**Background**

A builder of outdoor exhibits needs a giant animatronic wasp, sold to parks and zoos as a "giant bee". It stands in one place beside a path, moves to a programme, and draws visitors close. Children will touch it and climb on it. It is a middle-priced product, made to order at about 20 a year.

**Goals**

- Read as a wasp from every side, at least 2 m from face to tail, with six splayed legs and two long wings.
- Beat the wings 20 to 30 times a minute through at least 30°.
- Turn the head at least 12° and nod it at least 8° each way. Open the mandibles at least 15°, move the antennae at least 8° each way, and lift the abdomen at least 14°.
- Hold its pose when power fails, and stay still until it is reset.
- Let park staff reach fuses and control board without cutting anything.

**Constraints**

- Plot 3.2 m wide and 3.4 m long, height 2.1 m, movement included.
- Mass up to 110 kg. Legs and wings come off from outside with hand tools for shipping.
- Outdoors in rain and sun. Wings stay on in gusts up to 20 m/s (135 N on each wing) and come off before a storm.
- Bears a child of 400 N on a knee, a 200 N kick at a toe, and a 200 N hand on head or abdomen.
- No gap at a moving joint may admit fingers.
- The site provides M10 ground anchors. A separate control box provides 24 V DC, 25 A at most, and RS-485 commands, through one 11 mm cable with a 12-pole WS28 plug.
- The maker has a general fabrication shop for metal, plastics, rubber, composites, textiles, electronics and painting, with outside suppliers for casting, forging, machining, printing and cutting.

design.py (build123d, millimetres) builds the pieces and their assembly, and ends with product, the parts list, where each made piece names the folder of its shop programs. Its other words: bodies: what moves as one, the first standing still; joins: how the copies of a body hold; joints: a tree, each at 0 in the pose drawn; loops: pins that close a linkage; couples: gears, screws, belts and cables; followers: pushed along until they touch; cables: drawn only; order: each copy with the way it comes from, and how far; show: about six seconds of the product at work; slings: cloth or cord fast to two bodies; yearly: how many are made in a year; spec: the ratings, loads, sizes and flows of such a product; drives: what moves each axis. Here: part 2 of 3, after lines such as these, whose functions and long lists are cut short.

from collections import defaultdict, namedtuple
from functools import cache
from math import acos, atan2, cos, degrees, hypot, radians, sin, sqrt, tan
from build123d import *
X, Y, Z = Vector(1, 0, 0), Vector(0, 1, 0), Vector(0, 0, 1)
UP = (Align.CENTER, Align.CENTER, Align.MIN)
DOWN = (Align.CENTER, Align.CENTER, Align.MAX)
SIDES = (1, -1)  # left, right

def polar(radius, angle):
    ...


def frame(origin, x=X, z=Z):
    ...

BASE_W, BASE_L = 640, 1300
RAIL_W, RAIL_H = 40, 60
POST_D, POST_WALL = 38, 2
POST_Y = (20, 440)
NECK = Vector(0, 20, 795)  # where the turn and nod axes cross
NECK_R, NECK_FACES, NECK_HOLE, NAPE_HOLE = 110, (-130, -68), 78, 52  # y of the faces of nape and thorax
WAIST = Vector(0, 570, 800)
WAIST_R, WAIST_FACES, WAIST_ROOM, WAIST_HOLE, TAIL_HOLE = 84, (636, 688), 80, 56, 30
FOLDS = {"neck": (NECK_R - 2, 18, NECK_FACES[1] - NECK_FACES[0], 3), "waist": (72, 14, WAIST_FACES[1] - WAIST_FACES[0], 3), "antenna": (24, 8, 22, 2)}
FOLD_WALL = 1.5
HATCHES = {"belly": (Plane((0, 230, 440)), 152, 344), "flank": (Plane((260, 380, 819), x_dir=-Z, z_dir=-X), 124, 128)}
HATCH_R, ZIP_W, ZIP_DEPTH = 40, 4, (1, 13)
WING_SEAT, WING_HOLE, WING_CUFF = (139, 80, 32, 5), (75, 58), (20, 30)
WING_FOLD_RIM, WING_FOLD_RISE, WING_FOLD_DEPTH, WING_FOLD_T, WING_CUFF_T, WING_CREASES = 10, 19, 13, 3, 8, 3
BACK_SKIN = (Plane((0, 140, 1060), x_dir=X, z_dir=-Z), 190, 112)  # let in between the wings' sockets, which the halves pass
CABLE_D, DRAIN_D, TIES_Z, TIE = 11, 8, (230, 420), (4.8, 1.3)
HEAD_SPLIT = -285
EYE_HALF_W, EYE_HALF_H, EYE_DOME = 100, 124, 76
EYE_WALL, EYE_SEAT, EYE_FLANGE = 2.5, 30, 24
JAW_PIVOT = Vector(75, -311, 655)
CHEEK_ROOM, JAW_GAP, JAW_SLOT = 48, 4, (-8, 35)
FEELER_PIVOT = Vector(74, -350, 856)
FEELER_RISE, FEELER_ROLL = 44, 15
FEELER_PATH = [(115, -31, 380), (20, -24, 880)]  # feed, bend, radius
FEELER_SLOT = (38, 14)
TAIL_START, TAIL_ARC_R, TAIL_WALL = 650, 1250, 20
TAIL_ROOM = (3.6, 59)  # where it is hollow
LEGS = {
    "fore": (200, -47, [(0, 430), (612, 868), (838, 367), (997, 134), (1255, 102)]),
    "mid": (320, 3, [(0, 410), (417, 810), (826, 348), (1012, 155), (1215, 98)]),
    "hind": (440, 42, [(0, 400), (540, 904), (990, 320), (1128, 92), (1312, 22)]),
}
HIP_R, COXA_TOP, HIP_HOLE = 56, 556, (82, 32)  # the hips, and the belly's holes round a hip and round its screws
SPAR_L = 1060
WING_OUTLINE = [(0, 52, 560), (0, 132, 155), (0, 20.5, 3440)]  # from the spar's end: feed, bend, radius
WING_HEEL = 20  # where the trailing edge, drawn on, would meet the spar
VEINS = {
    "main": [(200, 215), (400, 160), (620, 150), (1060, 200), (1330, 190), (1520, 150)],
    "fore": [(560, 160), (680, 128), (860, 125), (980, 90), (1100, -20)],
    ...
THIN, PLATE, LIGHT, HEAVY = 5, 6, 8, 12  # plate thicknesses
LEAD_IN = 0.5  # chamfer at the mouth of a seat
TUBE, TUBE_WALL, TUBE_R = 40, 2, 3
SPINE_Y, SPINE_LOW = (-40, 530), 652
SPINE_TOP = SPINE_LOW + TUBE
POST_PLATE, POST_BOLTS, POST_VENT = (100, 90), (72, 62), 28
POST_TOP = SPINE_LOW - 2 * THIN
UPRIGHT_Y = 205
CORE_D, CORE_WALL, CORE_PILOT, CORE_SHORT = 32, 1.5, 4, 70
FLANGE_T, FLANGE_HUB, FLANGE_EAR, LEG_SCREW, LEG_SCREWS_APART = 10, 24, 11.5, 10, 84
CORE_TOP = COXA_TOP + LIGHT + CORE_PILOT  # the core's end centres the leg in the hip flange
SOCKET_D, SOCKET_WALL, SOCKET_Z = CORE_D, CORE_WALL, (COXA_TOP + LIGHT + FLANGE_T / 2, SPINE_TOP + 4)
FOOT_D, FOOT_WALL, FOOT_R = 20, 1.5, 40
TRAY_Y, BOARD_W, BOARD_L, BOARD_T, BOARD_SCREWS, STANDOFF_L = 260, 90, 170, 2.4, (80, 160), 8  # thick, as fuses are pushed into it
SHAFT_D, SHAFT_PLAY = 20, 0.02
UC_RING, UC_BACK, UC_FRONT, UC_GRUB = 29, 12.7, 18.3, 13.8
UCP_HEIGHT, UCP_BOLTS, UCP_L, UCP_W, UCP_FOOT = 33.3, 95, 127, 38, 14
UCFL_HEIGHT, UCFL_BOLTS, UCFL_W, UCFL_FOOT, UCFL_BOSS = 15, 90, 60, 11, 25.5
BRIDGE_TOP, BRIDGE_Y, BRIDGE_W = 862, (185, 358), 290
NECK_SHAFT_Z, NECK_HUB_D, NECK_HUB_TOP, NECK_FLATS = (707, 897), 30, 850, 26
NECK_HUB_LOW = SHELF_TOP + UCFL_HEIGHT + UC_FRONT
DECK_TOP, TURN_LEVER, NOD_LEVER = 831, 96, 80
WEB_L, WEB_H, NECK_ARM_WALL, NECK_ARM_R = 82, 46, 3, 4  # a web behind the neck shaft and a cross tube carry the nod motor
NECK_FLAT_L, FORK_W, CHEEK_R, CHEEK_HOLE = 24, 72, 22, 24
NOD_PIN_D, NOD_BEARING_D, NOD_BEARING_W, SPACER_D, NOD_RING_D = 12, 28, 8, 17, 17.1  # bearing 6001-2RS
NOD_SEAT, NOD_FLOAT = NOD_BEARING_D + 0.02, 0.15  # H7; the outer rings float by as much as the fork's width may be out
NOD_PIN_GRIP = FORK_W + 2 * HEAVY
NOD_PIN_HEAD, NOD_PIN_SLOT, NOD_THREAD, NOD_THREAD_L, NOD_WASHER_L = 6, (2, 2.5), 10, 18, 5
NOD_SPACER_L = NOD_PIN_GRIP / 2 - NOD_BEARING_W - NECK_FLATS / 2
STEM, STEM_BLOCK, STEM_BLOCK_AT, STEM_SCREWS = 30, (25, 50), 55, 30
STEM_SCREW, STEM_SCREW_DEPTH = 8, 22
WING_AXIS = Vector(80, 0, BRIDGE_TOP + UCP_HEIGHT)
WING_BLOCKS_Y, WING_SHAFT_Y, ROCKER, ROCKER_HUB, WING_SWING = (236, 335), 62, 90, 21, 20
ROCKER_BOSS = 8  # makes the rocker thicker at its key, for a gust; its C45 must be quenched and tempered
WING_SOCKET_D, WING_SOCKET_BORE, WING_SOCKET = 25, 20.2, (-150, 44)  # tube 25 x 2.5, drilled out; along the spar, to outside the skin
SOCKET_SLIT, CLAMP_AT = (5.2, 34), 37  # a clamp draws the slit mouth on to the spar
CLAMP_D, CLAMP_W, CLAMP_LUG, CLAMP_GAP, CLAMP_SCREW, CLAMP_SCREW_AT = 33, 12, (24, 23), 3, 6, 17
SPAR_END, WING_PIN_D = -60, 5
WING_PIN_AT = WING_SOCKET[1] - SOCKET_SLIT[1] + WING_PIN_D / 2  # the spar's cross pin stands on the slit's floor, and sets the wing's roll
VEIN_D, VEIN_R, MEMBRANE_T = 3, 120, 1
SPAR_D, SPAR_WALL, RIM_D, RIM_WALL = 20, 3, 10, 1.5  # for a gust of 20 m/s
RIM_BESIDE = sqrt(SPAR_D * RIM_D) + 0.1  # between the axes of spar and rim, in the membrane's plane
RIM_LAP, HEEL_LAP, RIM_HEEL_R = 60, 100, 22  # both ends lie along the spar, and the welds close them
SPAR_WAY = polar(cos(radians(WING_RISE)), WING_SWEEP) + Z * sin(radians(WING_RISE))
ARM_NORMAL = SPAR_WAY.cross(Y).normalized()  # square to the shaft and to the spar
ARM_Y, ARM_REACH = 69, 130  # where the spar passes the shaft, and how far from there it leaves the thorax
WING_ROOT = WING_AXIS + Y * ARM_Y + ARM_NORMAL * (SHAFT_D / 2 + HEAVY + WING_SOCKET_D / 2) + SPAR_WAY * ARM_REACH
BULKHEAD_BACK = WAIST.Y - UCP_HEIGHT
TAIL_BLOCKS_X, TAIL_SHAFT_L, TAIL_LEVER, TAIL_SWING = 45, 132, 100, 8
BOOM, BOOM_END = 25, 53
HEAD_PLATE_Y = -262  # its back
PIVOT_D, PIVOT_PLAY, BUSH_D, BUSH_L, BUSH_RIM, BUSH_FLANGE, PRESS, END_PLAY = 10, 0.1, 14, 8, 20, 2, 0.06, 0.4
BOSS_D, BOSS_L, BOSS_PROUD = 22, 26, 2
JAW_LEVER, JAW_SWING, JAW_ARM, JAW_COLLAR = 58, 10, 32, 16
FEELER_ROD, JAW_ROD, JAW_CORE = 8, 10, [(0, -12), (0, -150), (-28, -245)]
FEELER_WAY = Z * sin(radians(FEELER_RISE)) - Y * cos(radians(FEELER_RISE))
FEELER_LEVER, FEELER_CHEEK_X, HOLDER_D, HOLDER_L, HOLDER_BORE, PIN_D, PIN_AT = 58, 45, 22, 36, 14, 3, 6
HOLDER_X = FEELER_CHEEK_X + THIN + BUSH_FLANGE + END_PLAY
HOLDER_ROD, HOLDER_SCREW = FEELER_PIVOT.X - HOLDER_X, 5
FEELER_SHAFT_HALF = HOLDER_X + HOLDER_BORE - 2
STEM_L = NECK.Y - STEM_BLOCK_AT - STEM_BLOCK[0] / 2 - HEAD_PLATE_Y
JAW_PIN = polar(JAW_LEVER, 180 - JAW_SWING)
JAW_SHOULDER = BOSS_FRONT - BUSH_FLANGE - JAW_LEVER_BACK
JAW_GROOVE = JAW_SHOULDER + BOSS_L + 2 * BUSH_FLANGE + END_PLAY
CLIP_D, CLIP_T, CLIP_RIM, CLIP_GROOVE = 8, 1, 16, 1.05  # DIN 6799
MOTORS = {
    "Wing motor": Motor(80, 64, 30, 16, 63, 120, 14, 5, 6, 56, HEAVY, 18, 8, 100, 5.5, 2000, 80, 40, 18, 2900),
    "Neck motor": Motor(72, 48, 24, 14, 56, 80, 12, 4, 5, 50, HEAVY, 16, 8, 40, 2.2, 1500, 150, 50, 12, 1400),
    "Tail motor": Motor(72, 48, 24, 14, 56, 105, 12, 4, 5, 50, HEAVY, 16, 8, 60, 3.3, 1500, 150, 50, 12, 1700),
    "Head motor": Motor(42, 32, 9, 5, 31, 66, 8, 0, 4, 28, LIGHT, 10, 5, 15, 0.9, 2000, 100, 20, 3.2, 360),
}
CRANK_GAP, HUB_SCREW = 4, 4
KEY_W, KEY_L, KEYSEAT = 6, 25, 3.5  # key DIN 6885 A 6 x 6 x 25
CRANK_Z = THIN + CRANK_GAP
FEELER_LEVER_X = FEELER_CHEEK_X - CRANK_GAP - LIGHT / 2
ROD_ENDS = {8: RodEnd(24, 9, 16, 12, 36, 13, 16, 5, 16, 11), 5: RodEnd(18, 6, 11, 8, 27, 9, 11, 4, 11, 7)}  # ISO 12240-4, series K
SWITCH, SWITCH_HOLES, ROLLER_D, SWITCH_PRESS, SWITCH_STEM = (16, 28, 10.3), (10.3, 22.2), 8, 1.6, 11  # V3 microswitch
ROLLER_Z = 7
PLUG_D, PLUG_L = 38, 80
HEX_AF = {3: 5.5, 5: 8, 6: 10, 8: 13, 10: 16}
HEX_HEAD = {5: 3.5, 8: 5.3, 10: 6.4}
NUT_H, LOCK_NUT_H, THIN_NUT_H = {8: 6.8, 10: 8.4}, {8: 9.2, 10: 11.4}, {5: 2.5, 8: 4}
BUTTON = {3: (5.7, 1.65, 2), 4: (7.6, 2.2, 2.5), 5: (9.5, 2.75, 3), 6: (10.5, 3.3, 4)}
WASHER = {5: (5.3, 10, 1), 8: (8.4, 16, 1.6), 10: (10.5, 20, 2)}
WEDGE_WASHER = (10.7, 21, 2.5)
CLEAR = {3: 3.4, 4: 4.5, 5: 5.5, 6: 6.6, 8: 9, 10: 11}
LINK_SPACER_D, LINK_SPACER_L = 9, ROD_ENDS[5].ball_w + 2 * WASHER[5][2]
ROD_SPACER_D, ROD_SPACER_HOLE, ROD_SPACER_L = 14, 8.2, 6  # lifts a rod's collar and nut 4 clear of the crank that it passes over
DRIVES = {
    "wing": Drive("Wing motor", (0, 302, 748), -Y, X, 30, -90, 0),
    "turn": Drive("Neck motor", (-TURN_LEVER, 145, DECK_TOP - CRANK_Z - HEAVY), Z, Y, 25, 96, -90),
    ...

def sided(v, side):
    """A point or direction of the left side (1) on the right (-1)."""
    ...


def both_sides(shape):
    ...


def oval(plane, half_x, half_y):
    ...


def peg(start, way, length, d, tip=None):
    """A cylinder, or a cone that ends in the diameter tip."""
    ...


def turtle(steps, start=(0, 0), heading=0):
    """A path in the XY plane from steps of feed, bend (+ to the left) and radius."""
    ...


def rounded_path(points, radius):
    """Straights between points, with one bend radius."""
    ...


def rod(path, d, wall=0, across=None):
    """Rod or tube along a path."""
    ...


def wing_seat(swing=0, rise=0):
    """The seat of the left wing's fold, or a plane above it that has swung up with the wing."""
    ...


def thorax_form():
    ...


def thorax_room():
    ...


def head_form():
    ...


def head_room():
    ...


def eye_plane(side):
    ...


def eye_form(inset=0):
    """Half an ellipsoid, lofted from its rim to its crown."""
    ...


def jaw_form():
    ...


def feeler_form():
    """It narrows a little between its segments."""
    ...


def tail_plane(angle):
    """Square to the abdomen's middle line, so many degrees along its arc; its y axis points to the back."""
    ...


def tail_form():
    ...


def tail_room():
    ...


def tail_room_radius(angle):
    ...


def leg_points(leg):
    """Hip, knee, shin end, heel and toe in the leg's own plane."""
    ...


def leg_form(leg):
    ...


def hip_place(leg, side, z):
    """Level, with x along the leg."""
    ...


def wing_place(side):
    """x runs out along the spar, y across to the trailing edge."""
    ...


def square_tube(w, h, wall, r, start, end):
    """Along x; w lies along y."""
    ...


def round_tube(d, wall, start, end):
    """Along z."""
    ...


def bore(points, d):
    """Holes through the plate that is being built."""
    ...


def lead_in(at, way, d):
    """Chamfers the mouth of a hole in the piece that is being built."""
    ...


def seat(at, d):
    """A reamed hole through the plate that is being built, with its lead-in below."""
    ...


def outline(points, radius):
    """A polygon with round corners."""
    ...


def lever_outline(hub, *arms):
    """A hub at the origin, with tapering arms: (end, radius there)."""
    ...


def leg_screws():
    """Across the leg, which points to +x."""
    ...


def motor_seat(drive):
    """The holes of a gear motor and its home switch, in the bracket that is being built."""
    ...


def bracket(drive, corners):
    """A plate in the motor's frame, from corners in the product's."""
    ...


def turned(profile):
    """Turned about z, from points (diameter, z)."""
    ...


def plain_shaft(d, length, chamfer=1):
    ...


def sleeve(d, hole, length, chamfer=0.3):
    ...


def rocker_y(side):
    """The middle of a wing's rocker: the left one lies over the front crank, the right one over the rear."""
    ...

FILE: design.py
def key_y(side):
    """The middle of a wing's key: the rocker's boss points away from its push rod."""
    return rocker_y(side) + side * ROCKER_BOSS / 2


def wing_shaft_length(side):
    return round(max(rocker_y(side) + 14, WING_BLOCKS_Y[1] + UC_FRONT + 3) - WING_SHAFT_Y)


def wing_shaft(side):
    with BuildPart() as shaft:
        add(turned(plain_shaft(SHAFT_D - SHAFT_PLAY, wing_shaft_length(side))))
        with BuildSketch(Plane((SHAFT_D / 2 - KEYSEAT, 0, key_y(side) - WING_SHAFT_Y), Z, X)):
            SlotOverall(KEY_L, KEY_W)
        extrude(amount=KEYSEAT, mode=Mode.SUBTRACT)
    return shaft.part


def make_left_wing_shaft():
    return wing_shaft(1)


def make_right_wing_shaft():
    return wing_shaft(-1)


def make_wing_arm():
    """Lies between a wing's shaft, along x, and its socket."""
    way = degrees(acos(SPAR_WAY.Y))
    with BuildPart() as plate:
        extrude(outline([(-24, -20), (0, -20), (20, -13), (70, -13), (70, 14), polar(58, way) + polar(4, way + 90), polar(50, way) + polar(16, way + 90), (-24, 0)], 4), HEAVY, dir=Z)
    return plate.part


def make_wing_socket():
    with BuildPart() as socket:
        add(round_tube(WING_SOCKET_D, (WING_SOCKET_D - WING_SOCKET_BORE) / 2, *WING_SOCKET))
        with Locations(Z * WING_SOCKET[1]):
            Box(SOCKET_SLIT[0], 2 * WING_SOCKET_D, SOCKET_SLIT[1], align=DOWN, mode=Mode.SUBTRACT)
        lead_in(Z * WING_SOCKET[1], -Z, WING_SOCKET_BORE)
    return socket.part


def neck_shaft_profile():
    """From the nod axis."""
    d, (low, top), hub_low, hub_top = SHAFT_D - SHAFT_PLAY, (z - NECK.Z for z in NECK_SHAFT_Z), NECK_HUB_LOW - NECK.Z, NECK_HUB_TOP - NECK.Z
    lower = [(0, low), (d - 2, low), (d, low + 1), (d, hub_low), (NECK_HUB_D - 2, hub_low), (NECK_HUB_D, hub_low + 1)]
    return lower + [(NECK_HUB_D, hub_top - 1), (NECK_HUB_D - 2, hub_top), (d, hub_top), (d, top - 1), (d - 2, top), (0, top)]


def make_neck_shaft():
    with BuildPart() as shaft:
        add(turned(neck_shaft_profile()))
        with Locations(*[(side * (NECK_FLATS / 2 + 5), 0, 0) for side in SIDES]):
            Box(10, NECK_HUB_D, NECK_FLAT_L, mode=Mode.SUBTRACT)
        add(peg(-X * NECK_HUB_D, X, 2 * NECK_HUB_D, NOD_PIN_D), mode=Mode.SUBTRACT)
        lead_in(-X * NECK_FLATS / 2, X, NOD_PIN_D)
    return shaft.part


def make_neck_deck():
    """Turns with the neck shaft: the turn lever on one side, the nod motor's bracket under the other."""
    edge = DRIVES["nod"].plane.origin.X + 7
    with BuildPart() as plate:
        extrude(lever_outline(26, (-X * TURN_LEVER, 13)), THIN, dir=Z)
        extrude(outline([(-10, -20), (20, -20), (edge, 45), (edge, 132), (edge - 22, 132), (-10, 20)], 5), THIN, dir=Z)
        bore([(0, 0)], NECK_HUB_D + 0.4)
        bore([(-TURN_LEVER, 0)], 8.2)
    return plate.part


def make_neck_web():
    """x points back from the shaft's axis, y up from the deck's underside."""
    hub = NECK_HUB_D / 2
    with BuildPart() as plate:
        extrude(outline([(hub, 0), (hub, -WEB_H), (WEB_L - STEM, -STEM - 4), (WEB_L + 4, -STEM - 4), (WEB_L + 4, 0)], 2), LIGHT, dir=Z)
    return plate.part


def make_neck_arm():
    return square_tube(STEM, STEM, NECK_ARM_WALL, NECK_ARM_R, LIGHT / 2, DRIVES["nod"].plane.origin.X - THIN)


def stem_screws():
    return [(-STEM_BLOCK_AT, side * STEM_SCREWS / 2) for side in SIDES]


def fork_cheek(lever):
    """x points back, y up; the bearing goes in from the top."""
    front, back, half = -STEM_BLOCK_AT - STEM_BLOCK[0] / 2, -STEM_BLOCK_AT + STEM_BLOCK[0] / 2, STEM_BLOCK[1] / 2 + 2
    with BuildPart() as plate:
        extrude(outline([(front, -half), (back, -half), (0, -20), (0, 20), (back, half), (front, half)], 4), HEAVY, dir=Z)
        if lever:
            extrude(lever_outline(CHEEK_R, (-Y * NOD_LEVER, 12)), HEAVY, dir=Z)
            bore([(0, -NOD_LEVER)], 8)
        else:
            Cylinder(CHEEK_R, HEAVY, align=UP)
        with Locations(Z * HEAVY):
            CounterBoreHole(CHEEK_HOLE / 2, NOD_SEAT / 2, NOD_BEARING_W + NOD_FLOAT)
        lead_in(Z * HEAVY, -Z, NOD_SEAT)
        bore(stem_screws(), CLEAR[STEM_SCREW])
    return plate.part


def make_lever_cheek():
    return fork_cheek(True)


def make_plain_cheek():
    return fork_cheek(False)


def nod_pin_profile():
    d, step, end = NOD_PIN_D - SHAFT_PLAY, NOD_PIN_GRIP + 1, NOD_PIN_GRIP + 1 + NOD_THREAD_L
    head = [(0, -NOD_PIN_HEAD), (SPACER_D - 1, -NOD_PIN_HEAD), (SPACER_D, 0.5 - NOD_PIN_HEAD), (SPACER_D, 0)]
    return head + [(d, 0), (d, step - 0.5), (d - 1, step), (NOD_THREAD, step), (NOD_THREAD, end - 1), (NOD_THREAD - 2, end), (0, end)]


def make_nod_pin():
    with BuildPart() as pin:
        add(turned(nod_pin_profile()))
        with Locations((0, 0, -NOD_PIN_HEAD)):
            Box(NOD_PIN_SLOT[0], 2 * SPACER_D, NOD_PIN_SLOT[1], align=UP, mode=Mode.SUBTRACT)  # a slot to hold it by
    return pin.part


def make_nod_spacer():
    return turned(sleeve(SPACER_D, NOD_PIN_D + 0.2, NOD_SPACER_L))


def make_nod_washer():
    return turned(sleeve(SPACER_D, NOD_PIN_D + 0.2, NOD_WASHER_L))


def make_stem_block():
    with BuildPart() as block:
        Box(FORK_W, *STEM_BLOCK)
        for side in SIDES:
            for _, z in stem_screws():
                add(peg((side * FORK_W / 2, 0, z), -X * side, STEM_SCREW_DEPTH, STEM_SCREW), mode=Mode.SUBTRACT)
    return block.part


def make_stem():
    return square_tube(STEM, STEM, TUBE_WALL, TUBE_R, 0, STEM_L)


def make_tail_shaft():
    return turned(plain_shaft(SHAFT_D - SHAFT_PLAY, TAIL_SHAFT_L))


def make_tail_lever():
    """x points back along the boom, y up."""
    pin = polar(TAIL_LEVER, -90 - TAIL_SWING)
    with BuildPart() as plate:
        extrude(lever_outline(21, (pin, 12), (X * 62, 10)), HEAVY, dir=Z)
        bore([(0, 0)], SHAFT_D + 0.2)
        bore([pin], 8)
    return plate.part


def boom_path():
    return turtle([(TAIL_START - WAIST.Y - SHAFT_D / 2, -BOOM_END, TAIL_ARC_R)], (SHAFT_D / 2, 0))


def make_boom():
    with BuildPart() as boom:
        with BuildSketch(Plane.YZ.offset(SHAFT_D / 2)) as section:
            RectangleRounded(BOOM, BOOM, TUBE_R)
            RectangleRounded(BOOM - 2 * TUBE_WALL, BOOM - 2 * TUBE_WALL, TUBE_R - TUBE_WALL, mode=Mode.SUBTRACT)
        sweep(section.sketch, boom_path())
    return boom.part


# ---------------------------------------------------------------- in the head


def make_head_plate():
    drive = DRIVES["jaw"]
    left = [(14, 952), (16, 880), (58, 878), (58, 842), (167, 838), (167, 816), (58, 800), (58, 700), (94, 668), (88, 636), (14, 622)]
    with BuildPart() as plate:
        extrude(outline([drive.flat((side * x, 0, z)) for side in SIDES for x, z in left[::side]], 5), THIN, dir=Z)
        motor_seat(drive)
        bore([drive.flat(sided(JAW_PIVOT, side)) for side in SIDES], BOSS_D + 0.4)
        bore([drive.flat((0, 0, 846))], 44)
        bore([drive.flat((0, 0, 668))], 56)
        bore([drive.flat((side * x, 0, z)) for side in SIDES for x, z in ((74, 822), (100, 823), (126, 825))], 18)
    return plate.part


def cheek_corners(low):
    front, z = FEELER_PIVOT.Y - 17, FEELER_PIVOT.Z
    back = HEAD_PLATE_Y - THIN
    return [(0, back, z + 18), (0, front, z + 17), (0, front, z - 17), *([(0, front + 15, low), (0, back, low)] if low else [(0, back, z - 40)])]


def make_motor_cheek():
    drive = DRIVES["feeler"]
    with BuildPart() as plate:
        add(bracket(drive, cheek_corners(762)))
        seat(drive.flat(FEELER_PIVOT), BUSH_D)
        bore([drive.flat((0, -303, 840))], 44)  # lightening
    return plate.part


def make_feeler_cheek():
    with BuildPart() as plate:
        extrude(outline([(y - FEELER_PIVOT.Y, z - FEELER_PIVOT.Z) for _, y, z in cheek_corners(0)], 3), THIN, dir=Z)
        seat((0, 0), BUSH_D)
    return plate.part


def make_jaw_boss():
    return turned(sleeve(BOSS_D, BUSH_D, BOSS_L, 0.5))


def bush_profile():
    d = BUSH_D + PRESS
    outside = [(BUSH_RIM - 0.6, -BUSH_FLANGE), (BUSH_RIM, 0.3 - BUSH_FLANGE), (BUSH_RIM, 0), (d, 0), (d, BUSH_L - 1), (d - 0.6, BUSH_L)]
    return [(PIVOT_D + 2 * LEAD_IN, -BUSH_FLANGE), *outside, (PIVOT_D + 2 * LEAD_IN, BUSH_L), (PIVOT_D, BUSH_L - LEAD_IN), (PIVOT_D, LEAD_IN - BUSH_FLANGE)]


def make_bush():
    return turned(bush_profile())


def jaw_shaft_profile():
    """From the lever's back."""
    d, groove = PIVOT_D - PIVOT_PLAY, JAW_GROOVE + CLIP_GROOVE
    front = [(0, -LIGHT), (d - 1, -LIGHT), (d, 0.5 - LIGHT), (d, 0), (JAW_COLLAR, 0), (JAW_COLLAR, JAW_SHOULDER), (d, JAW_SHOULDER)]
    return front + [(d, JAW_GROOVE), (CLIP_D, JAW_GROOVE), (CLIP_D, groove), (d, groove), (d, JAW_GROOVE + 3.5), (d - 1, JAW_GROOVE + 4), (0, JAW_GROOVE + 4)]


def make_jaw_shaft():
    return turned(jaw_shaft_profile())


def make_jaw_lever():
    with BuildPart() as plate:
        extrude(lever_outline(12, (JAW_PIN, 7), (-Y * JAW_ARM, 8)), LIGHT / 2, both=True)
        bore([(0, 0)], PIVOT_D + 0.2)
        bore([JAW_PIN], 5)
    return plate.part


def make_link_spacer():
    return turned(sleeve(LINK_SPACER_D, 5.2, LINK_SPACER_L))


def jaw_core_path():
    return rounded_path(JAW_CORE, 3 * JAW_ROD)


def make_jaw_core():
    return rod(jaw_core_path(), JAW_ROD, across=X)


def feeler_shaft_holes():
    """The cross pins' places along the shaft, and their directions; its x points back and its y up."""
    return [(FEELER_LEVER_X, Y), *((side * (HOLDER_X + PIN_AT), polar(1, 90 - FEELER_RISE)) for side in SIDES)]


def make_feeler_shaft():
    with BuildPart() as shaft:
        add(turned([(d, z - FEELER_SHAFT_HALF) for d, z in plain_shaft(PIVOT_D - PIVOT_PLAY, 2 * FEELER_SHAFT_HALF, 0.5)]))
        for z, way in feeler_shaft_holes():
            add(peg(Z * z - way * PIVOT_D, way, 2 * PIVOT_D, PIN_D), mode=Mode.SUBTRACT)
    return shaft.part


def make_feeler_lever():
    with BuildPart() as plate:
        extrude(lever_outline(11, (X * FEELER_LEVER, 7)), LIGHT, dir=Z)
        seat((0, 0), PIVOT_D)
        bore([(FEELER_LEVER, 0)], 5)
        add(peg((0, -15, LIGHT / 2), Y, 30, PIN_D), mode=Mode.SUBTRACT)
    return plate.part


def make_feeler_holder():
    """The antenna's rod lies along x; a set screw in the outer end holds it."""
    with BuildPart() as holder:
        add(turned(plain_shaft(HOLDER_D, HOLDER_L, 0.5)))
        add(peg((0, 0, 0), Z, HOLDER_BORE, PIVOT_D), mode=Mode.SUBTRACT)
        lead_in((0, 0, 0), Z, PIVOT_D)
        add(peg((0, -HOLDER_D, PIN_AT), Y, 2 * HOLDER_D, PIN_D), mode=Mode.SUBTRACT)
        add(peg((-HOLDER_D, 0, HOLDER_ROD), X, 2 * HOLDER_D, FEELER_ROD + 0.1), mode=Mode.SUBTRACT)
        add(peg(Z * HOLDER_L, -Z, HOLDER_L - HOLDER_ROD, HOLDER_SCREW), mode=Mode.SUBTRACT)
    return holder.part


def feeler_core_path():
    (feed, *first), (link, bend, radius) = FEELER_PATH
    return turtle([(feed + HOLDER_D / 2, *first), (link, bend + 2, radius)], (-HOLDER_D / 2, 0))


def make_antenna_core():
    return rod(feeler_core_path(), FEELER_ROD)


# ---------------------------------------------------------------- legs and wings


def core_end(leg):
    """Where the tube ends in the shin, and its direction there."""
    _, knee, shin_end, _, _ = leg_points(leg)
    way = (shin_end - knee).normalized()
    return shin_end - way * CORE_SHORT, way


def leg_core_path(leg):
    return rounded_path([(0, CORE_TOP), *leg_points(leg)[:2], core_end(leg)[0]], HIP_R)


def make_leg_core(leg):
    return rod(leg_core_path(leg), CORE_D, CORE_WALL)


def make_core_cap():
    with BuildPart() as cap:
        Cylinder(CORE_D / 2, THIN, align=UP)
        bore([(0, 0)], FOOT_D + 0.4)
    return cap.part


def foot_tube_path(leg):
    _, _, shin_end, heel, toe = leg_points(leg)
    return rounded_path([core_end(leg)[0], shin_end, heel, toe - (toe - heel).normalized() * 20], FOOT_R)


def make_foot_tube(leg):
    return rod(foot_tube_path(leg), FOOT_D, FOOT_WALL)


def leg_insert(leg):
    """The room that the welded core takes in the mould."""
    end, way = core_end(leg)
    tube = rounded_path([(0, CORE_TOP), *leg_points(leg)[:2], end + way * THIN], HIP_R)
    flange = extrude(lever_outline(FLANGE_HUB, *((at, FLANGE_EAR) for at in leg_screws())), LIGHT, dir=Z)
    return rod(tube, CORE_D) + rod(foot_tube_path(leg), FOOT_D) + flange.moved(frame(Y * COXA_TOP, X, Y))


def make_leg(leg):
    form, core = leg_form(leg), leg_insert(leg)
    with BuildPart() as skin:
        add(form)
        add(core, mode=Mode.SUBTRACT)
    return skin.part


def make_spar():
    with BuildPart() as spar:
        add(round_tube(SPAR_D, SPAR_WALL, SPAR_END, SPAR_L))
        add(peg((0, -SPAR_D, WING_PIN_AT), Y, 2 * SPAR_D, WING_PIN_D), mode=Mode.SUBTRACT)  # in the wing's plane, where the wind doesn't stress it
    return spar.part


@cache
def rim_path():
    """It starts beside the spar's end, runs round the tip, and turns back along the spar at the root."""
    (feed, *first), *rest = WING_OUTLINE
    loop = turtle([(feed + RIM_LAP, *first), *rest], (SPAR_L - RIM_LAP, RIM_BESIDE))
    corner = loop @ 1 + (loop % 1) * 30
    heel = rounded_path([loop @ 1, corner, (WING_HEEL, RIM_BESIDE), (WING_HEEL + HEEL_LAP, RIM_BESIDE)], RIM_HEEL_R)
    return Wire([*loop.edges(), *heel.edges()])


def make_wing_rim():
    return rod(rim_path(), RIM_D, RIM_WALL)


@cache
def vein_path(name):
    """Cut back at each end to what it meets."""
    path = rounded_path(VEINS[name], VEIN_R)
    others = [(rim_path(), RIM_D), (Edge.make_line((0, 0), (SPAR_L, 0)), SPAR_D)] + ([] if name == "main" else [(vein_path("main"), VEIN_D)])
    ends = []
    for end in (0, 1):
        inside, outside = 0.5, end
        for _ in range(16):
            at = (inside + outside) / 2
            part, tip = path.trim(*sorted((0.5, at))), Face(Wire.make_circle(VEIN_D / 2, Plane(path @ at, z_dir=path % at)))
            clear = all(part.distance_to(other) > 1 and tip.distance_to(other) > d / 2 + 0.5 for other, d in others)
            inside, outside = (at, outside) if clear else (inside, at)
        ends.append(path @ inside)
    return rounded_path([ends[0], *VEINS[name][1:-1], ends[1]], VEIN_R)


def make_vein(name):
    return rod(vein_path(name), VEIN_D)


def make_wing_membrane():
    rim = Wire(rim_path().order_edges()[:-1])
    with BuildPart() as sheet:
        with BuildSketch():
            with BuildLine():
                add(rim)
                Polyline(rim @ 1, ((rim @ 1).X, -2), ((rim @ 0).X, -2), rim @ 0)
            make_face()
        extrude(amount=MEMBRANE_T, dir=Z)
    return sheet.part




def slot_along(centre, way, long_way, size, depth):
    """A slot-shaped cutter, depth to each side of centre."""
    with BuildPart() as cutter:
        with BuildSketch(Plane(centre, x_dir=long_way, z_dir=way)):
            SlotOverall(*size)
        extrude(amount=depth, both=True)
    return cutter.part


def skin_plug(plane, width, length, inset=0):
    """Widest at the outside, so that what fills it goes in from there."""
    with BuildPart() as plug:
        with BuildSketch(plane):
            RectangleRounded(width - 2 * inset + 4, length - 2 * inset + 4, HATCH_R - inset)
        extrude(amount=150, taper=2)
    return plug.part


def hatch_plug(name, inset=0):
    return skin_plug(*HATCHES[name], inset)


def wing_dish():
    """Cuts the seat of the wing's fold."""
    rings = [oval(wing_seat().offset(z), *(half + WING_FOLD_RIM + more for half in WING_HOLE)) for z, more in ((0, 2), (16, 18), (120, 18))]
    return Solid.make_loft(rings, ruled=True)


def wing_hole():
    """The wing's socket swings clear in it."""
    plane = wing_seat()
    with BuildPart() as cutter:
        extrude(Face(oval(plane.offset(10), *WING_HOLE)), 65, dir=-plane.z_dir)
    return cutter.part


def thorax_openings():
    """What is open to the parting, and what takes a slide, with the way it draws out."""
    middle = [peg(NECK, -Y, 250, 2 * NECK_HOLE), peg(WAIST, Y, 250, 2 * WAIST_HOLE), hatch_plug("belly"), skin_plug(*BACK_SKIN)]
    middle += [peg((0, y, 400), Z, 230, POST_D + 2) for y in POST_Y]
    middle.append(slot_along((0, POST_Y[1] + POST_D / 2, 500), Z, Y, (POST_D - 8, CABLE_D + 0.5), 100))  # the cable comes up behind the rear post
    hip_hole = extrude(lever_outline(HIP_HOLE[0] / 2, *((at, HIP_HOLE[1] / 2) for at in leg_screws())), 215, dir=Z)
    slides = [(hip_hole.moved(hip_place(leg, 1, 400)), -Z) for leg in LEGS]
    slides.append((hatch_plug("flank"), X))
    slides.append((wing_dish() + wing_hole(), wing_seat().z_dir))
    return middle, slides


@cache
def make_left_thorax():
    middle, slides = thorax_openings()
    form, room = thorax_form(), thorax_room()
    with BuildPart() as skin:
        add(form)
        split(bisect_by=Plane.YZ)
        add(room, mode=Mode.SUBTRACT)
        add(middle + [cutter for cutter, _ in slides], mode=Mode.SUBTRACT)
    return skin.part


def make_right_thorax():
    return mirror(make_left_thorax(), Plane.YZ)


def make_back_skin():
    form, plug, cutters = thorax_form(), skin_plug(*BACK_SKIN), [thorax_room(), *both_sides(wing_dish()), *both_sides(wing_hole())]
    with BuildPart() as skin:
        add(plug)
        add(form, mode=Mode.INTERSECT)
        for cutter in cutters:
            add(cutter, mode=Mode.SUBTRACT)
    return skin.part


def fold_line(name):
    """The middle of a fold's wall, as radius and z: it starts and ends with a flange."""
    radius, depth, length, creases = FOLDS[name]
    heights = [FOLD_WALL / 2 + (length - FOLD_WALL) * k / (2 * creases) for k in range(2 * creases + 1)]
    return [(radius - depth, heights[0]), *((radius - depth * (k % 2), z) for k, z in enumerate(heights)), (radius - depth, heights[-1])]


def make_fold(name, arc=360):
    with BuildPart() as fold:
        with BuildSketch(Plane.XZ):
            with BuildLine():
                Polyline(fold_line(name))
                offset(amount=FOLD_WALL / 2)
            make_face()
        revolve(axis=Axis.Z, revolution_arc=arc)
    return fold.part


def wing_fold_ring(share, lift, more=0):
    """In the seat's frame, on the way from the hole to the cuff. The rings lie closer on the side to which the wing has swung."""
    plane = Plane(wing_seat().location.inverse() * wing_seat(WING_SWING * share, WING_FOLD_RISE * share + lift).location)
    return oval(plane, *(a + (b - a) * share + more for a, b in zip(WING_HOLE, WING_CUFF)))


def wing_fold_rings(lift):
    """From the rim over the creases to the cuff."""
    flanks = 2 * WING_CREASES
    return [wing_fold_ring(0, lift, WING_FOLD_RIM), *(wing_fold_ring(k / flanks, lift + WING_FOLD_DEPTH * (k % 2)) for k in range(flanks + 1))]


@cache
def make_left_wing_fold():
    socket = peg(WING_ROOT + SPAR_WAY * WING_SOCKET[1], -SPAR_WAY, 150, WING_SOCKET_D).moved(wing_seat().location.inverse())
    with BuildPart() as fold:
        add(Solid.make_loft([*reversed(wing_fold_rings(0)), *wing_fold_rings(WING_FOLD_T), wing_fold_ring(1, WING_CUFF_T, -3)], ruled=True))
        add(socket, mode=Mode.SUBTRACT)
    return fold.part


def make_right_wing_fold():
    return mirror(make_left_wing_fold(), Plane.YZ)


def hatch_form(name):
    form, room, plug = thorax_form(), thorax_room(), hatch_plug(name, ZIP_W)
    with BuildPart() as hatch:
        add(plug)
        add(form, mode=Mode.INTERSECT)
        add(room, mode=Mode.SUBTRACT)
    return hatch.part


def belly_drain():
    return peg(HATCHES["belly"][0].origin, Z, 120, DRAIN_D)


def make_belly_hatch():
    return hatch_form("belly") - belly_drain()


def make_left_hatch():
    return hatch_form("flank")


def make_right_hatch():
    return mirror(make_left_hatch(), Plane.YZ)


def zip_form(name):
    form, band, inward = thorax_form(), hatch_plug(name) - hatch_plug(name, ZIP_W), HATCHES[name][0].z_dir
    with BuildPart() as tape:
        add(band)
        add(form.moved(Pos(inward * ZIP_DEPTH[0])), mode=Mode.INTERSECT)
        add(form.moved(Pos(inward * ZIP_DEPTH[1])), mode=Mode.SUBTRACT)
    return tape.part


def make_belly_zip():
    return zip_form("belly")


def make_left_zip():
    return zip_form("flank")


def make_right_zip():
    return mirror(make_left_zip(), Plane.YZ)


def eye_pocket(side):
    """The eye's seat, and the window in it through which the head's drives are reached."""
    plane = eye_plane(side)
    with BuildPart() as cutter:
        extrude(Face(oval(plane, EYE_HALF_W + 1, EYE_HALF_H + 1)), 250, dir=plane.z_dir)
        extrude(Face(oval(plane.offset(10), EYE_HALF_W - EYE_SEAT, EYE_HALF_H - EYE_SEAT)), 55, dir=-plane.z_dir)
    return cutter.part


def head_openings():
    middle = [peg((0, -200, NECK.Z), Y, 250, 2 * NAPE_HOLE), peg((0, HEAD_SPLIT, 520), Z, 100, DRAIN_D)]
    front = JAW_PIVOT.Y - JAW_ROD / 2 - JAW_GAP
    for side in SIDES:
        middle.append(Solid.make_box(JAW_SLOT[1] - JAW_SLOT[0], HEAD_SPLIT - front, 130, Plane((min(side * (JAW_PIVOT.X + x) for x in JAW_SLOT), front, JAW_PIVOT.Z - 150))))
    slides = [(eye_pocket(side), eye_plane(side).z_dir) for side in SIDES]
    slides += [(slot_along(sided(FEELER_PIVOT, side) + FEELER_WAY * 130, FEELER_WAY, X.cross(FEELER_WAY), FEELER_SLOT, 125), FEELER_WAY) for side in SIDES]
    return middle, slides


def head_skin(keep):
    middle, slides = head_openings()
    form, room = head_form(), head_room()
    with BuildPart() as skin:
        add(form)
        split(bisect_by=Plane.XZ.offset(-HEAD_SPLIT), keep=keep)
        add(room, mode=Mode.SUBTRACT)
        for cutter in middle + [cutter for cutter, _ in slides]:
            add(cutter, mode=Mode.SUBTRACT)
    return skin.part


def make_face_skin():
    return head_skin(Keep.TOP)


def make_nape_skin():
    return head_skin(Keep.BOTTOM)


def make_eye():
    """Its flange is bonded to the seat all round: the eye guards the head's drives, and comes off only with a knife."""
    outside, inside = eye_form(), eye_form(EYE_WALL)
    rim, window = (oval(Plane.XY, EYE_HALF_W - inset, EYE_HALF_H - inset) for inset in (EYE_WALL / 2, EYE_FLANGE))
    with BuildPart() as eye:
        add(outside)
        add(inside, mode=Mode.SUBTRACT)
        extrude(Face(rim, [window]), EYE_WALL, dir=Z)
    return eye.part


def jaw_insert():
    return make_jaw_core().moved(Rot(90, 0, 0))


def make_mandible():
    form, core = jaw_form(), jaw_insert()
    with BuildPart() as skin:
        add(form)
        add(core, mode=Mode.SUBTRACT)
    return skin.part


def make_antenna():
    form, core = feeler_form(), make_antenna_core()
    with BuildPart() as skin:
        add(form)
        add(core, mode=Mode.SUBTRACT)
    return skin.part


def tail_openings():
    sump = tail_plane(TAIL_ROOM[1] - 0.4).from_local_coords((0, DRAIN_D - tail_room_radius(TAIL_ROOM[1])))
    return [peg(WAIST, Y, 200, 2 * TAIL_HOLE), peg(sump + Z * 10, -Z, 120, DRAIN_D)]


@cache
def make_left_abdomen():
    form, room = tail_form(), tail_room()
    with BuildPart() as skin:
        add(form)
        split(bisect_by=Plane.YZ)
        add([room, *tail_openings()], mode=Mode.SUBTRACT)
    return skin.part

def make_right_abdomen():
    return mirror(make_left_abdomen(), Plane.YZ)


# ---------------------------------------------------------------- bought parts, to their catalogue sizes


def hexagon(af, start, end):
    with BuildPart() as part:
        with BuildSketch(Plane.XY.offset(start)):
            RegularPolygon(af / 2, 6, major_radius=False)
        extrude(amount=end - start)
    return part.part


def hex_bolt(m, length):
    return hexagon(HEX_AF[m], 0, HEX_HEAD[m]) + Cylinder(m / 2, length, align=DOWN)


def cap_screw(m, length):
    return turned([(0, -length), (m, -length), (m, 0), (HEX_AF[m], 0), (HEX_AF[m], m), (0, m)]) - hexagon(0.75 * m, m / 2, m)


def button_screw(m, length):
    d, h, key = BUTTON[m]
    return turned([(0, -length), (m, -length), (m, 0), (d, 0), (d, 0.15 * h), (0.9 * d, 0.4 * h), (0.5 * d, h), (0, h)]) - hexagon(key, 0.3 * h, h)


def set_screw(m, length):
    return Cylinder(m / 2, length, align=DOWN) - hexagon(m / 2, -2, 0)


def thin_nut(m):
    return hexagon(HEX_AF[m], 0, THIN_NUT_H[m]) - Cylinder(m / 2, 50)


def lock_nut(m):
    return hexagon(HEX_AF[m], 0, NUT_H[m]) + Cylinder(HEX_AF[m] / 2 - 0.5, LOCK_NUT_H[m], align=UP) - Cylinder(m / 2, 50)


def washer(m):
    hole, d, t = WASHER[m]
    return annulus(d, hole, 0, t)


def make_wedge_washer():
    hole, d, t = WEDGE_WASHER
    return annulus(d, hole, 0, t)


def annulus(d, hole, start, end):
    return turned([(hole, start), (d, start), (d, end), (hole, end)])


def stud(m, length):
    return Cylinder(m / 2, length, align=DOWN)


def make_clip():
    return annulus(CLIP_RIM, CLIP_D, 0, CLIP_T) - Box(CLIP_RIM, CLIP_D - 1.2, 10, align=(Align.MIN, Align.CENTER, Align.CENTER))


def make_key():
    with BuildPart() as key:
        with BuildSketch():
            SlotOverall(KEY_L, KEY_W)
        extrude(amount=KEY_W)
    return key.part


def spring_pin(d, length):
    return annulus(d, 0.6 * d, -length / 2, length / 2)


def make_wing_clamp():
    """Its lugs point to +y, and the screw goes in from -x."""
    with BuildPart() as clamp:
        with BuildSketch():
            Circle(CLAMP_D / 2)
            RectangleRounded(*CLAMP_LUG, 1, align=(Align.CENTER, Align.MIN))
            Circle(WING_SOCKET_D / 2, mode=Mode.SUBTRACT)
            Rectangle(CLAMP_GAP, CLAMP_D, align=(Align.CENTER, Align.MIN), mode=Mode.SUBTRACT)
        extrude(amount=CLAMP_W / 2, both=True)
        add([peg(Y * CLAMP_SCREW_AT, way, CLAMP_D, d) for way, d in ((X, CLAMP_SCREW), (-X, CLEAR[CLAMP_SCREW]))], mode=Mode.SUBTRACT)
    return clamp.part


def make_standoff():
    """Male M3 below, female above."""
    return hexagon(HEX_AF[3], 0, STANDOFF_L) + Cylinder(1.5, THIN, align=DOWN) - peg(Z * STANDOFF_L, -Z, 6, 3)


def make_insert_ring():
    """The inner ring of a UC204 insert, about the middle of its balls."""
    return turned([(d, z - UC_BACK) for d, z in sleeve(UC_RING, SHAFT_D, UC_BACK + UC_FRONT, LEAD_IN)]) - peg(Z * UC_GRUB, X, UC_RING, 6)


def make_pillow_block():
    """About the middle of its balls; the foot lies toward -y."""
    with BuildPart() as block:
        with BuildSketch(Plane.XZ.offset(UCP_HEIGHT)):
            RectangleRounded(UCP_L, UCP_W, 10)
            with GridLocations(UCP_BOLTS, 0, 2, 1):
                SlotOverall(19, 13, mode=Mode.SUBTRACT)
        extrude(amount=-UCP_FOOT)
        with BuildSketch():
            Circle(31.5)
            Polygon((-36, -UCP_HEIGHT + 2), (36, -UCP_HEIGHT + 2), (31, 0), (-31, 0), align=None)
        extrude(amount=10.5, both=True)
        add(peg(Y * 30, Y, 10, 6))  # grease nipple
        Cylinder(UC_RING / 2 + 0.15, 50, mode=Mode.SUBTRACT)
    return block.part


def make_flange_unit():
    with BuildPart() as unit:
        extrude(lever_outline(UCFL_W / 2, *((X * side * UCFL_BOLTS / 2, 11.5) for side in SIDES)), UCFL_FOOT, dir=Z)
        Cylinder(UCFL_W / 2 - 1, UCFL_BOSS, align=UP)
        bore([(side * UCFL_BOLTS / 2, 0) for side in SIDES], 12)
        bore([(0, 0)], UC_RING + 0.3)
    return unit.part


def worm_axis(motor):
    """Along the motor; its origin lies beside the output shaft."""
    return frame((0, motor.offset, -motor.can_d / 2 - 1), Y, X)


def armature(motor, room=0):
    """Worm, shaft, windings and commutator, or the room that they turn in."""
    start, end, shaft = motor.box / 2 + 10, motor.box / 2 + motor.can_l - 6, 0.6 * motor.worm
    steps = [(shaft, 4 - motor.box / 2), (motor.worm, -motor.offset / 2), (shaft, motor.offset / 2), (0.62 * motor.can_d, start), (0.3 * motor.can_d, end - 20), (shaft, end - 8), (0, end)]
    profile = [(0, steps[0][1] - room)]
    for (d, a), (after, b) in zip(steps, steps[1:]):
        profile += [(d + 2 * room, profile[-1][1]), (d + 2 * room, b + (room if after < d else -room))]
    return turned([*profile, (0, end + room)])


def worm_wheel(motor, room=0):
    d, width = 2 * motor.offset - motor.worm - 0.4 + 2 * room, motor.worm + 2 * room
    return peg(Z * (worm_axis(motor).position.Z - width / 2), Z, width, d)


def gear_motor(kind):
    motor = MOTORS[kind]
    half, axis = motor.box / 2, worm_axis(motor)
    can = [(0, 0), (motor.can_d, 0), (motor.can_d, 8), (motor.can_d - 2, 8), (motor.can_d - 2, motor.can_l - 14), (motor.can_d, motor.can_l - 14), (motor.can_d, motor.can_l - 3), (motor.can_d - 6, motor.can_l), (0, motor.can_l)]
    with BuildPart() as case:
        with BuildSketch():
            RectangleRounded(motor.box, motor.box, motor.box / 8)
        extrude(amount=-0.75 * motor.thick)
        Cylinder(0.42 * motor.box, motor.thick, align=DOWN)  # the worm wheel's cover
        Cylinder(motor.shaft, 3, align=UP)  # pilot
        add(peg(axis.position - X * (half + 3), X, motor.box + 4, 0.46 * motor.can_d))  # the worm's housing
        add(turned(can).moved(axis * Pos(0, 0, half - 1)))
        add(peg(Z * 5, -Z, 5 + output_depth(kind) + 0.5, motor.shaft + 0.1), mode=Mode.SUBTRACT)
        add(worm_wheel(motor, 0.5), mode=Mode.SUBTRACT)
        add(armature(motor, 0.1).moved(axis), mode=Mode.SUBTRACT)
        for at in motor_holes(kind):
            add(peg(at, -Z, 2 * motor.screw, motor.screw), mode=Mode.SUBTRACT)
    return case.part


def motor_rotor(kind):
    return armature(MOTORS[kind])


def motor_holes(kind):
    return [polar(MOTORS[kind].pitch / sqrt(2), 45 + 90 * k) for k in range(4)]


def output_depth(kind):
    motor = MOTORS[kind]
    return motor.thick + CRANK_GAP + motor.crank_t if kind == "Wing motor" else motor.thick - 8


def key_top(motor):
    """How far from the axis a set screw meets the key, or the flat."""
    return motor.shaft / 2 + {0: -1, 4: 1.5, 5: 2}[motor.key]


def motor_output(kind):
    """With its worm wheel; its keys, or its flat, lie toward -x."""
    motor, depth = MOTORS[kind], output_depth(kind)
    with BuildPart() as shaft:
        add(peg(-Z * depth, Z, depth + CRANK_Z + motor.crank_t - 0.5, motor.shaft - SHAFT_PLAY))
        add(worm_wheel(motor))
        for z in [CRANK_Z + motor.crank_t / 2] + ([motor.crank_t / 2 - depth] if depth > motor.thick else []):
            if motor.key:
                with Locations((-key_top(motor) / 2, 0, z)):
                    Box(key_top(motor), motor.key - SHAFT_PLAY, motor.crank_t - 2)
            else:
                with Locations((-key_top(motor) - 1, 0, z)):
                    Box(2, motor.shaft, motor.crank_t + 4, mode=Mode.SUBTRACT)
    return shaft.part


def rod_end(m):
    """The shank lies along +x."""
    end = ROD_ENDS[m]
    with BuildPart() as eye:
        Cylinder(end.eye / 2, end.width)
        add(peg(X * (end.eye / 2 - 3), X, 7, end.width - 0.5, end.shank))
        add(peg(X * (end.eye / 2 + 4), X, end.reach - end.eye / 2 - 4, end.shank))
        add(peg(X * end.reach, -X, end.collar_l, end.collar))
        Sphere(end.ball / 2 + 0.03, mode=Mode.SUBTRACT)
        add(peg(X * end.reach, -X, end.thread, m), mode=Mode.SUBTRACT)
    return eye.part


def rod_end_ball(m):
    end = ROD_ENDS[m]
    return Sphere(end.ball / 2) & annulus(2 * end.ball, m + 0.02, -end.ball_w / 2, end.ball_w / 2)


def make_home_switch():
    """Its plunger points to -x."""
    with BuildPart() as body:
        with BuildSketch():
            RectangleRounded(*SWITCH[:2], 2.5)
            with Locations(*[(side * SWITCH_HOLES[0] / 2, side * SWITCH_HOLES[1] / 2) for side in SIDES]):
                Circle(1.55, mode=Mode.SUBTRACT)
        extrude(amount=SWITCH[2])
        add(peg((-SWITCH[0] / 2, 0, ROLLER_Z), X, 8.5, 4.1), mode=Mode.SUBTRACT)
    return body.part


def make_switch_plunger():
    roller = ROLLER_D / 2 - SWITCH_STEM - SWITCH[0] / 2
    return peg((roller, 0, ROLLER_Z - 2.5), Z, 5, ROLLER_D) + peg((roller, 0, ROLLER_Z), X, SWITCH_STEM - ROLLER_D / 2 + 6, 4)


def make_spar_cap():
    bore_d = SPAR_D - 2 * SPAR_WALL - 0.2
    return turned([(0, -11), (bore_d - 1, -11), (bore_d, -10), (bore_d, 0), (SPAR_D - 0.4, 0), (SPAR_D - 0.4, 2), (SPAR_D - 6, 5), (0, 5)])


def make_cable_tie():
    """Round the post, and the cable toward +x."""
    (width, thick), cable = TIE, X * (POST_D + CABLE_D) / 2
    outside, inside = (lever_outline(POST_D / 2 + more, (cable, CABLE_D / 2 + more)) for more in (thick, 0))
    with BuildPart() as tie:
        extrude(outside, width, dir=Z)
        with Locations((-POST_D / 2 - 3, 0, 0)):
            Box(5, 8, width, align=UP)
        extrude(inside, width, dir=Z, mode=Mode.SUBTRACT)
    return tie.part


def make_plug():
    return turned([(0, 0), (16, 0), (22, 20), (30, 24), (30, 52), (PLUG_D, 52), (PLUG_D, 72), (26, 72), (26, PLUG_L), (23, PLUG_L), (23, 66), (0, 66)])


def make_nod_bearing():
    return annulus(NOD_BEARING_D, NOD_RING_D + 0.5, 0, NOD_BEARING_W)


def make_nod_bearing_ring():
    return turned(sleeve(NOD_RING_D, NOD_PIN_D, NOD_BEARING_W))


# ---------------------------------------------------------------- where each copy stands, and the order of assembly

places, bodies = defaultdict(list), defaultdict(list, frame=[])
joins, joints, loops, couples, followers, slings, order = [], [], [], [], [], [], []


def fit(piece, place, body="frame"):
    """Adds a copy, and gives its name."""
    places[piece].append(place)
    name = f"{piece}-{len(places[piece])}"
    bodies[body].append(name)
    return name


def along(at, way, x=None):
    return Plane(at, x_dir=x, z_dir=way).location


def put(steps, names, *moves):
    """A step of the order; moves lead from the place outward."""
    step = {"put": [names] if isinstance(names, str) else list(names)}
    if len(moves) == 1:
        step.update({"from": moves[0].normalized(), "travel": round(moves[0].length)})
    elif moves:
        step["path"] = list(moves)
    steps.append(step)
    return names


def group(name):
    order.append({"group": name, "steps": []})
    return order[-1]["steps"]


def join(kind, name, *others):
    joins.extend([name, other, kind] for other in others)
    return name


def weld(steps, piece, place, to, *moves, body="frame"):
    """MAG fillet welds."""
    return put(steps, join("weld", fit(piece, place, body), *to), *moves)


def hinge(name, on, moves, at, axis, swing=None):
    joints.append({"name": name, "type": "hinge", "on": on, "moves": moves, "at": at, "axis": axis, **({"range": swing} if swing else {})})


def bolts(steps, m, length, seats, way, grip, body="frame", moves=(), nut_moves=(), washers=False):
    """Hexagon bolts with lock nuts; the heads point along way, and lie on the seats or on washers."""
    if washers:
        put(steps, [fit(f"Washer M{m}", along(at, way), body) for at in seats], way * (length + 1), *moves)
    put(steps, [fit(f"Bolt M{m}x{length}", along(at + way * WASHER[m][2] * washers, way), body) for at in seats], way * (length + 1), *moves)
    put(steps, [fit(f"Lock nut M{m}", along(at - way * grip, -way), body) for at in seats], way * (grip - length - 0.3), *nut_moves)


def mould_on(steps, piece, place, body, *cores):
    steps.append({"put": [skin := join("overmould", fit(piece, place, body), *cores)], "in_place": "poured"})
    return skin


def bond_fold(steps, piece, place, to, between, move):
    """A fold is bonded to the two bodies between which it hangs slack."""
    slings.append([put(steps, join("glue", fit(piece, place, between[0]), *to), move), *between])


def bearing_unit(steps, kind, place, centre, way, grub, on, body, *moves):
    """A pillow block or flange unit, locked to its shaft by a grub screw."""
    put(steps, [housing := fit(kind, place, on), fit(f"{kind} ring", along(centre, way, grub), body)], *moves)
    put(steps, fit("Set screw M6x6", along(centre + way * UC_GRUB + grub * (SHAFT_D / 2 + 6), grub), body), grub * 10)
    return housing


def fit_crank(steps, name, piece, z, *moves):
    drive, body = DRIVES[name], f"{name} crank"
    motor, tail = drive.motor, drive.point(-1, drive.angle) - drive.plane.origin
    copy = put(steps, fit(piece, drive.plane.location * Pos(0, 0, z) * Rot(0, 0, drive.angle), body), *moves)
    length = 8 if motor.key else 6
    put(steps, fit(f"Set screw M4x{length}", along(drive.point(-key_top(motor) - length, drive.angle, z + motor.crank_t / 2), tail), body), tail * 12)
    return copy


def fit_drive(steps, name, on, crank_piece, motor_out, crank_out):
    """Gear motor, home switch and crank on their bracket."""
    drive = DRIVES[name]
    motor, at, out = drive.motor, drive.plane.location, drive.plane.z_dir
    case, rotor = fit(drive.kind, at, on), fit(f"{drive.kind} rotor", at * worm_axis(motor), f"{name} rotor")
    output = fit(f"{drive.kind} shaft", at * Rot(0, 0, drive.angle), f"{name} crank")
    put(steps, [case, rotor, output], -out * (drive.face + 2), motor_out)
    length = {6: 16, 5: 12, 4: 10}[motor.screw]
    put(steps, [fit(f"Screw M{motor.screw}x{length}", at * Pos(p + Z * THIN), on) for p in drive.motor_screws()], out * (length + 2))
    crank_copy = fit_crank(steps, name, crank_piece, CRANK_Z, out * (motor.crank_t + 2), crank_out)
    place = at * Rot(0, 0, drive.switch) * Pos(drive.switch_at, 0, THIN)
    switch = put(steps, [fit("Home switch", place, on), fit("Switch plunger", place, f"{name} switch")], out * 22, crank_out)
    put(steps, [fit("Screw M3x14", at * Pos(p + Z * (THIN + SWITCH[2])), on) for p in drive.switch_screws()], out * 16)
    hinge(f"{name} crank", on, f"{name} crank", drive.plane.origin, out)
    hinge(f"{name} rotor", on, f"{name} rotor", (at * worm_axis(motor)).position, drive.plane.x_dir)
    couples.append({"follows": f"{name} rotor", "drive": f"{name} crank", "ratio": motor.ratio, "between": [rotor, output], "unit": True})
    outward = drive.point(1, drive.switch) - drive.plane.origin
    joints.append({"name": f"{name} switch", "type": "slide", "on": on, "moves": f"{name} switch", "at": drive.point(drive.switch_at, drive.switch, THIN + ROLLER_Z), "axis": outward, "range": [0, SWITCH_PRESS + 0.5]})
    followers.append({"joint": f"{name} switch", "between": [switch[1], crank_copy], "toward": -1})
    return [case, rotor]


def pin_stack(face, out, m, spacer=0):
    """The middle of a rod end's ball, on a pin that stands on face."""
    return face + out * ((spacer or WASHER[m][2]) + ROD_ENDS[m].ball_w / 2)


def push_rod(name, m, start, end, crank_body, lever_body, axis):
    """Two rod ends on a threaded bar, built aside; it closes the loop from a crank to a lever."""
    steps, size, way, body = group(name), ROD_ENDS[m], (end - start).normalized(), name
    length = 5 * round(((end - start).length - 2 * size.reach + 2 * (size.thread - 3.5)) / 5)
    put(steps, fit(f"Stud M{m}x{length}", along((start + end) / 2 + way * length / 2, way), body))
    for at, inward, holder in ((start, way, crank_body), (end, -way, lever_body)):
        put(steps, fit(f"Thin nut M{m}", along(at + inward * size.reach, inward, axis.cross(way)), body), -inward * 30)
        put(steps, [fit(f"Rod end M{m}", frame(at, inward, axis), body), fit(f"Rod end ball M{m}", along(at, axis), holder)], -inward * 30)
    hinge(name, crank_body, body, start, axis)
    loops.append({"between": [body, lever_body], "at": end, "axis": axis})
    return f"@{name}"


def pin_bolt(steps, m, length, ball_at, out, body, *moves):
    put(steps, fit(f"Bolt M{m}x{length}", along(ball_at + out * ROD_ENDS[m].ball_w / 2, out), body), out * (length + 1), *moves)


def crank_pin(name):
    drive = DRIVES[name]
    return drive.point(drive.throw, drive.angle, drive.face), drive.plane.z_dir


def link(steps, name, m, crank_end, lever_end, crank_body, lever_body, rod_moves, washer_ways, lever_bolt=None, spaced=False):
    """A push rod between two pins, each given by its foot and its direction. It stands on washers, or on spacers."""
    length = 30 if spaced else 25 if m == 8 else 16
    balls = [pin_stack(face, out, m, ROD_SPACER_L * spaced) for face, out in (crank_end, lever_end)]
    rod_group = push_rod(name, m, *balls, crank_body, lever_body, crank_end[1])
    put(steps, rod_group, *rod_moves)
    for end, body, way in zip((crank_end, lever_end), (crank_body, lever_body), washer_ways):
        put(steps, fit("Rod spacer" if spaced else f"Washer M{m}", along(*end), body), way * 150)
    pin_bolt(steps, m, length, balls[0], crank_end[1], crank_body)
    pin_bolt(steps, m, lever_bolt or length, balls[1], lever_end[1], lever_body)


# Crank pins, set screws and the screws of motors, switches and stem go in with threadlocker.
main = []
OUT, HIP_DROP = 500, 80  # clear of the body, and of the belly

# Base and posts. Outdoors the site's four M10 anchors go through the side rails, with lock nuts run snug on wide washers (ISO 7093).
# Each post is welded all round with a 2 mm fillet; at front and back the weld fills the groove over the rail's round corner.
# The mitres are welded all round, and their corners are dressed before painting.
mid_height = Z * RAIL_H / 2
cross_rail = put(main, fit("Cross rail", Pos(Y * POST_Y[1] + mid_height)))
side_rails = [weld(main, "Side rail", frame(Vector(side * (BASE_W - RAIL_W) / 2, BASE_L / 2) + mid_height, -Y * side), [cross_rail], X * side * 60) for side in SIDES]
end_rails = [weld(main, piece, frame(Y * (BASE_L + end * (BASE_L - RAIL_W)) / 2 + mid_height, X * end), side_rails, Y * end * 60) for piece, end in (("End rail", -1), ("Rear rail", 1))]
for y, rail in zip(POST_Y, (end_rails[0], cross_rail)):
    post = weld(main, "Post", Pos(0, y, RAIL_H), [rail], Z * 60)
    weld(main, "Post plate", Pos(0, y, POST_TOP), [post], Z * 30)

# Body frame
steps = group("body frame")
spine = put(steps, fit("Spine", frame(Z * (SPINE_LOW + TUBE / 2), Y)))
outriggers = {}
for leg, (y, _, _) in LEGS.items():
    for side in SIDES:
        outriggers[leg, side] = weld(steps, "Hind outrigger" if leg == "hind" else "Outrigger", frame((0, y, SPINE_LOW + TUBE / 2), X * side), [spine], X * side * 60)
        socket = weld(steps, "Leg socket", hip_place(leg, side, SOCKET_Z[0]), [outriggers[leg, side]], Z * 130)
        weld(steps, "Hip flange", hip_place(leg, side, COXA_TOP + LIGHT), [socket], -Z * 30)
for y in POST_Y:
    weld(steps, "Post plate", Pos(0, y, POST_TOP + THIN), [spine], -Z * 100)
weld(steps, "Board tray", Pos(0, TRAY_Y, SPINE_LOW - THIN), [spine], -Z * 100)
weld(steps, "Neck shelf", Pos(0, NECK.Y, SPINE_TOP), [spine], Z * 40)
upright = weld(steps, "Upright", frame((0, UPRIGHT_Y, SPINE_TOP), Z, X), [spine], Z * 40)
wing_bracket = weld(steps, "Wing bracket", DRIVES["wing"].plane.location, [spine, *(outriggers["mid", side] for side in SIDES)], Z * 200)
weld(steps, "Turn bracket", DRIVES["turn"].plane.location, [upright], -X * 60)
weld(steps, "Wing bridge", Pos(Z * (BRIDGE_TOP - PLATE)), [upright, wing_bracket], Z * 40)
bulkhead = weld(steps, "Bulkhead", frame((0, BULKHEAD_BACK - PLATE, WAIST.Z), -X, Y), [spine], Y * 40)
weld(steps, "Tail bracket", DRIVES["tail"].plane.location, [bulkhead, outriggers["hind", -1]], Z * 200)
put(main, "@body frame", Z * 120)
for side in SIDES:
    seats = [Vector(side * POST_BOLTS[0] / 2, y + end * POST_BOLTS[1] / 2, SPINE_LOW) for y in POST_Y for end in SIDES]
    bolts(main, 10, 25, seats, Z, 2 * THIN, moves=[X * side * OUT])

# Wings: one motor with a crank on each end of its shaft
drive = DRIVES["wing"]
units = {"wing": fit_drive(main, "wing", "frame", "Wing crank", X * OUT, X * OUT)}
fit_crank(main, "wing", "Wing crank", -output_depth("Wing motor"), Y * 14, X * OUT)
wing_sockets = {}
for side, wing in zip(SIDES, ("left wing", "right wing")):
    axis, steps = sided(WING_AXIS, side), group(f"{wing} shaft")
    arm = polar(1, 180 + WING_SWING)
    arm = Vector(side * arm.X, 0, arm.Y)
    normal = sided(ARM_NORMAL, side)
    shaft = put(steps, fit(f"{wing.capitalize()} shaft", along(axis + Y * WING_SHAFT_Y, Y, -arm), wing))
    plate = weld(steps, "Wing arm", frame(axis + Y * ARM_Y + normal * (SHAFT_D + HEAVY + side * HEAVY) / 2, Y, -normal * side), [shaft], normal * 30, body=wing)
    wing_sockets[side] = weld(steps, "Wing socket", wing_place(side) * along((0, 0, 0), X, Z), [plate], normal * 30, body=wing)
    hub = axis + Y * rocker_y(side)
    for y in sorted([*WING_BLOCKS_Y, hub.Y]):
        if y == hub.Y:
            put(steps, fit("Key", along(axis + Y * key_y(side) - arm * (SHAFT_D / 2 - KEYSEAT), -arm, Y), wing), -arm * 20)
            put(steps, fit("Wing rocker", frame(hub - Y * side * HEAVY / 2, arm, Y * side), wing), Y * 100)
            put(steps, fit("Set screw M4x8", along(hub - arm * (SHAFT_D / 2 - KEYSEAT + 6 + 8), -arm), wing), -arm * 12)
        else:
            bearing_unit(steps, "Pillow block", frame(axis + Y * y, -X, Y), axis + Y * y, Y if y > WING_BLOCKS_Y[0] else -Y, Z, "frame", wing, Y * 180)
    put(main, f"@{wing} shaft", Z * 120)
    bolts(main, 10, 35, [axis + Vector(end * UCP_BOLTS / 2, y, UCP_FOOT - UCP_HEIGHT) for y in WING_BLOCKS_Y for end in SIDES], Z, UCP_FOOT + PLATE, washers=True)
    hinge(wing, "frame", wing, axis, Y * side, [-0.1, 39])
    out = -Y * side
    foot = Vector(0, hub.Y, 0) + out * HEAVY / 2
    link(main, f"{wing} rod", 8, (foot + Z * (drive.plane.origin.Z - drive.throw), out), (hub + arm * ROCKER + out * HEAVY / 2, out), "wing crank", wing, [Z * 250], (-X, Z), spaced=True)

# Neck: the shaft turns in two flange units, and carries the nod drive and the fork
units["turn"] = fit_drive(main, "turn", "frame", "Turn crank", -X * OUT, -X * OUT)
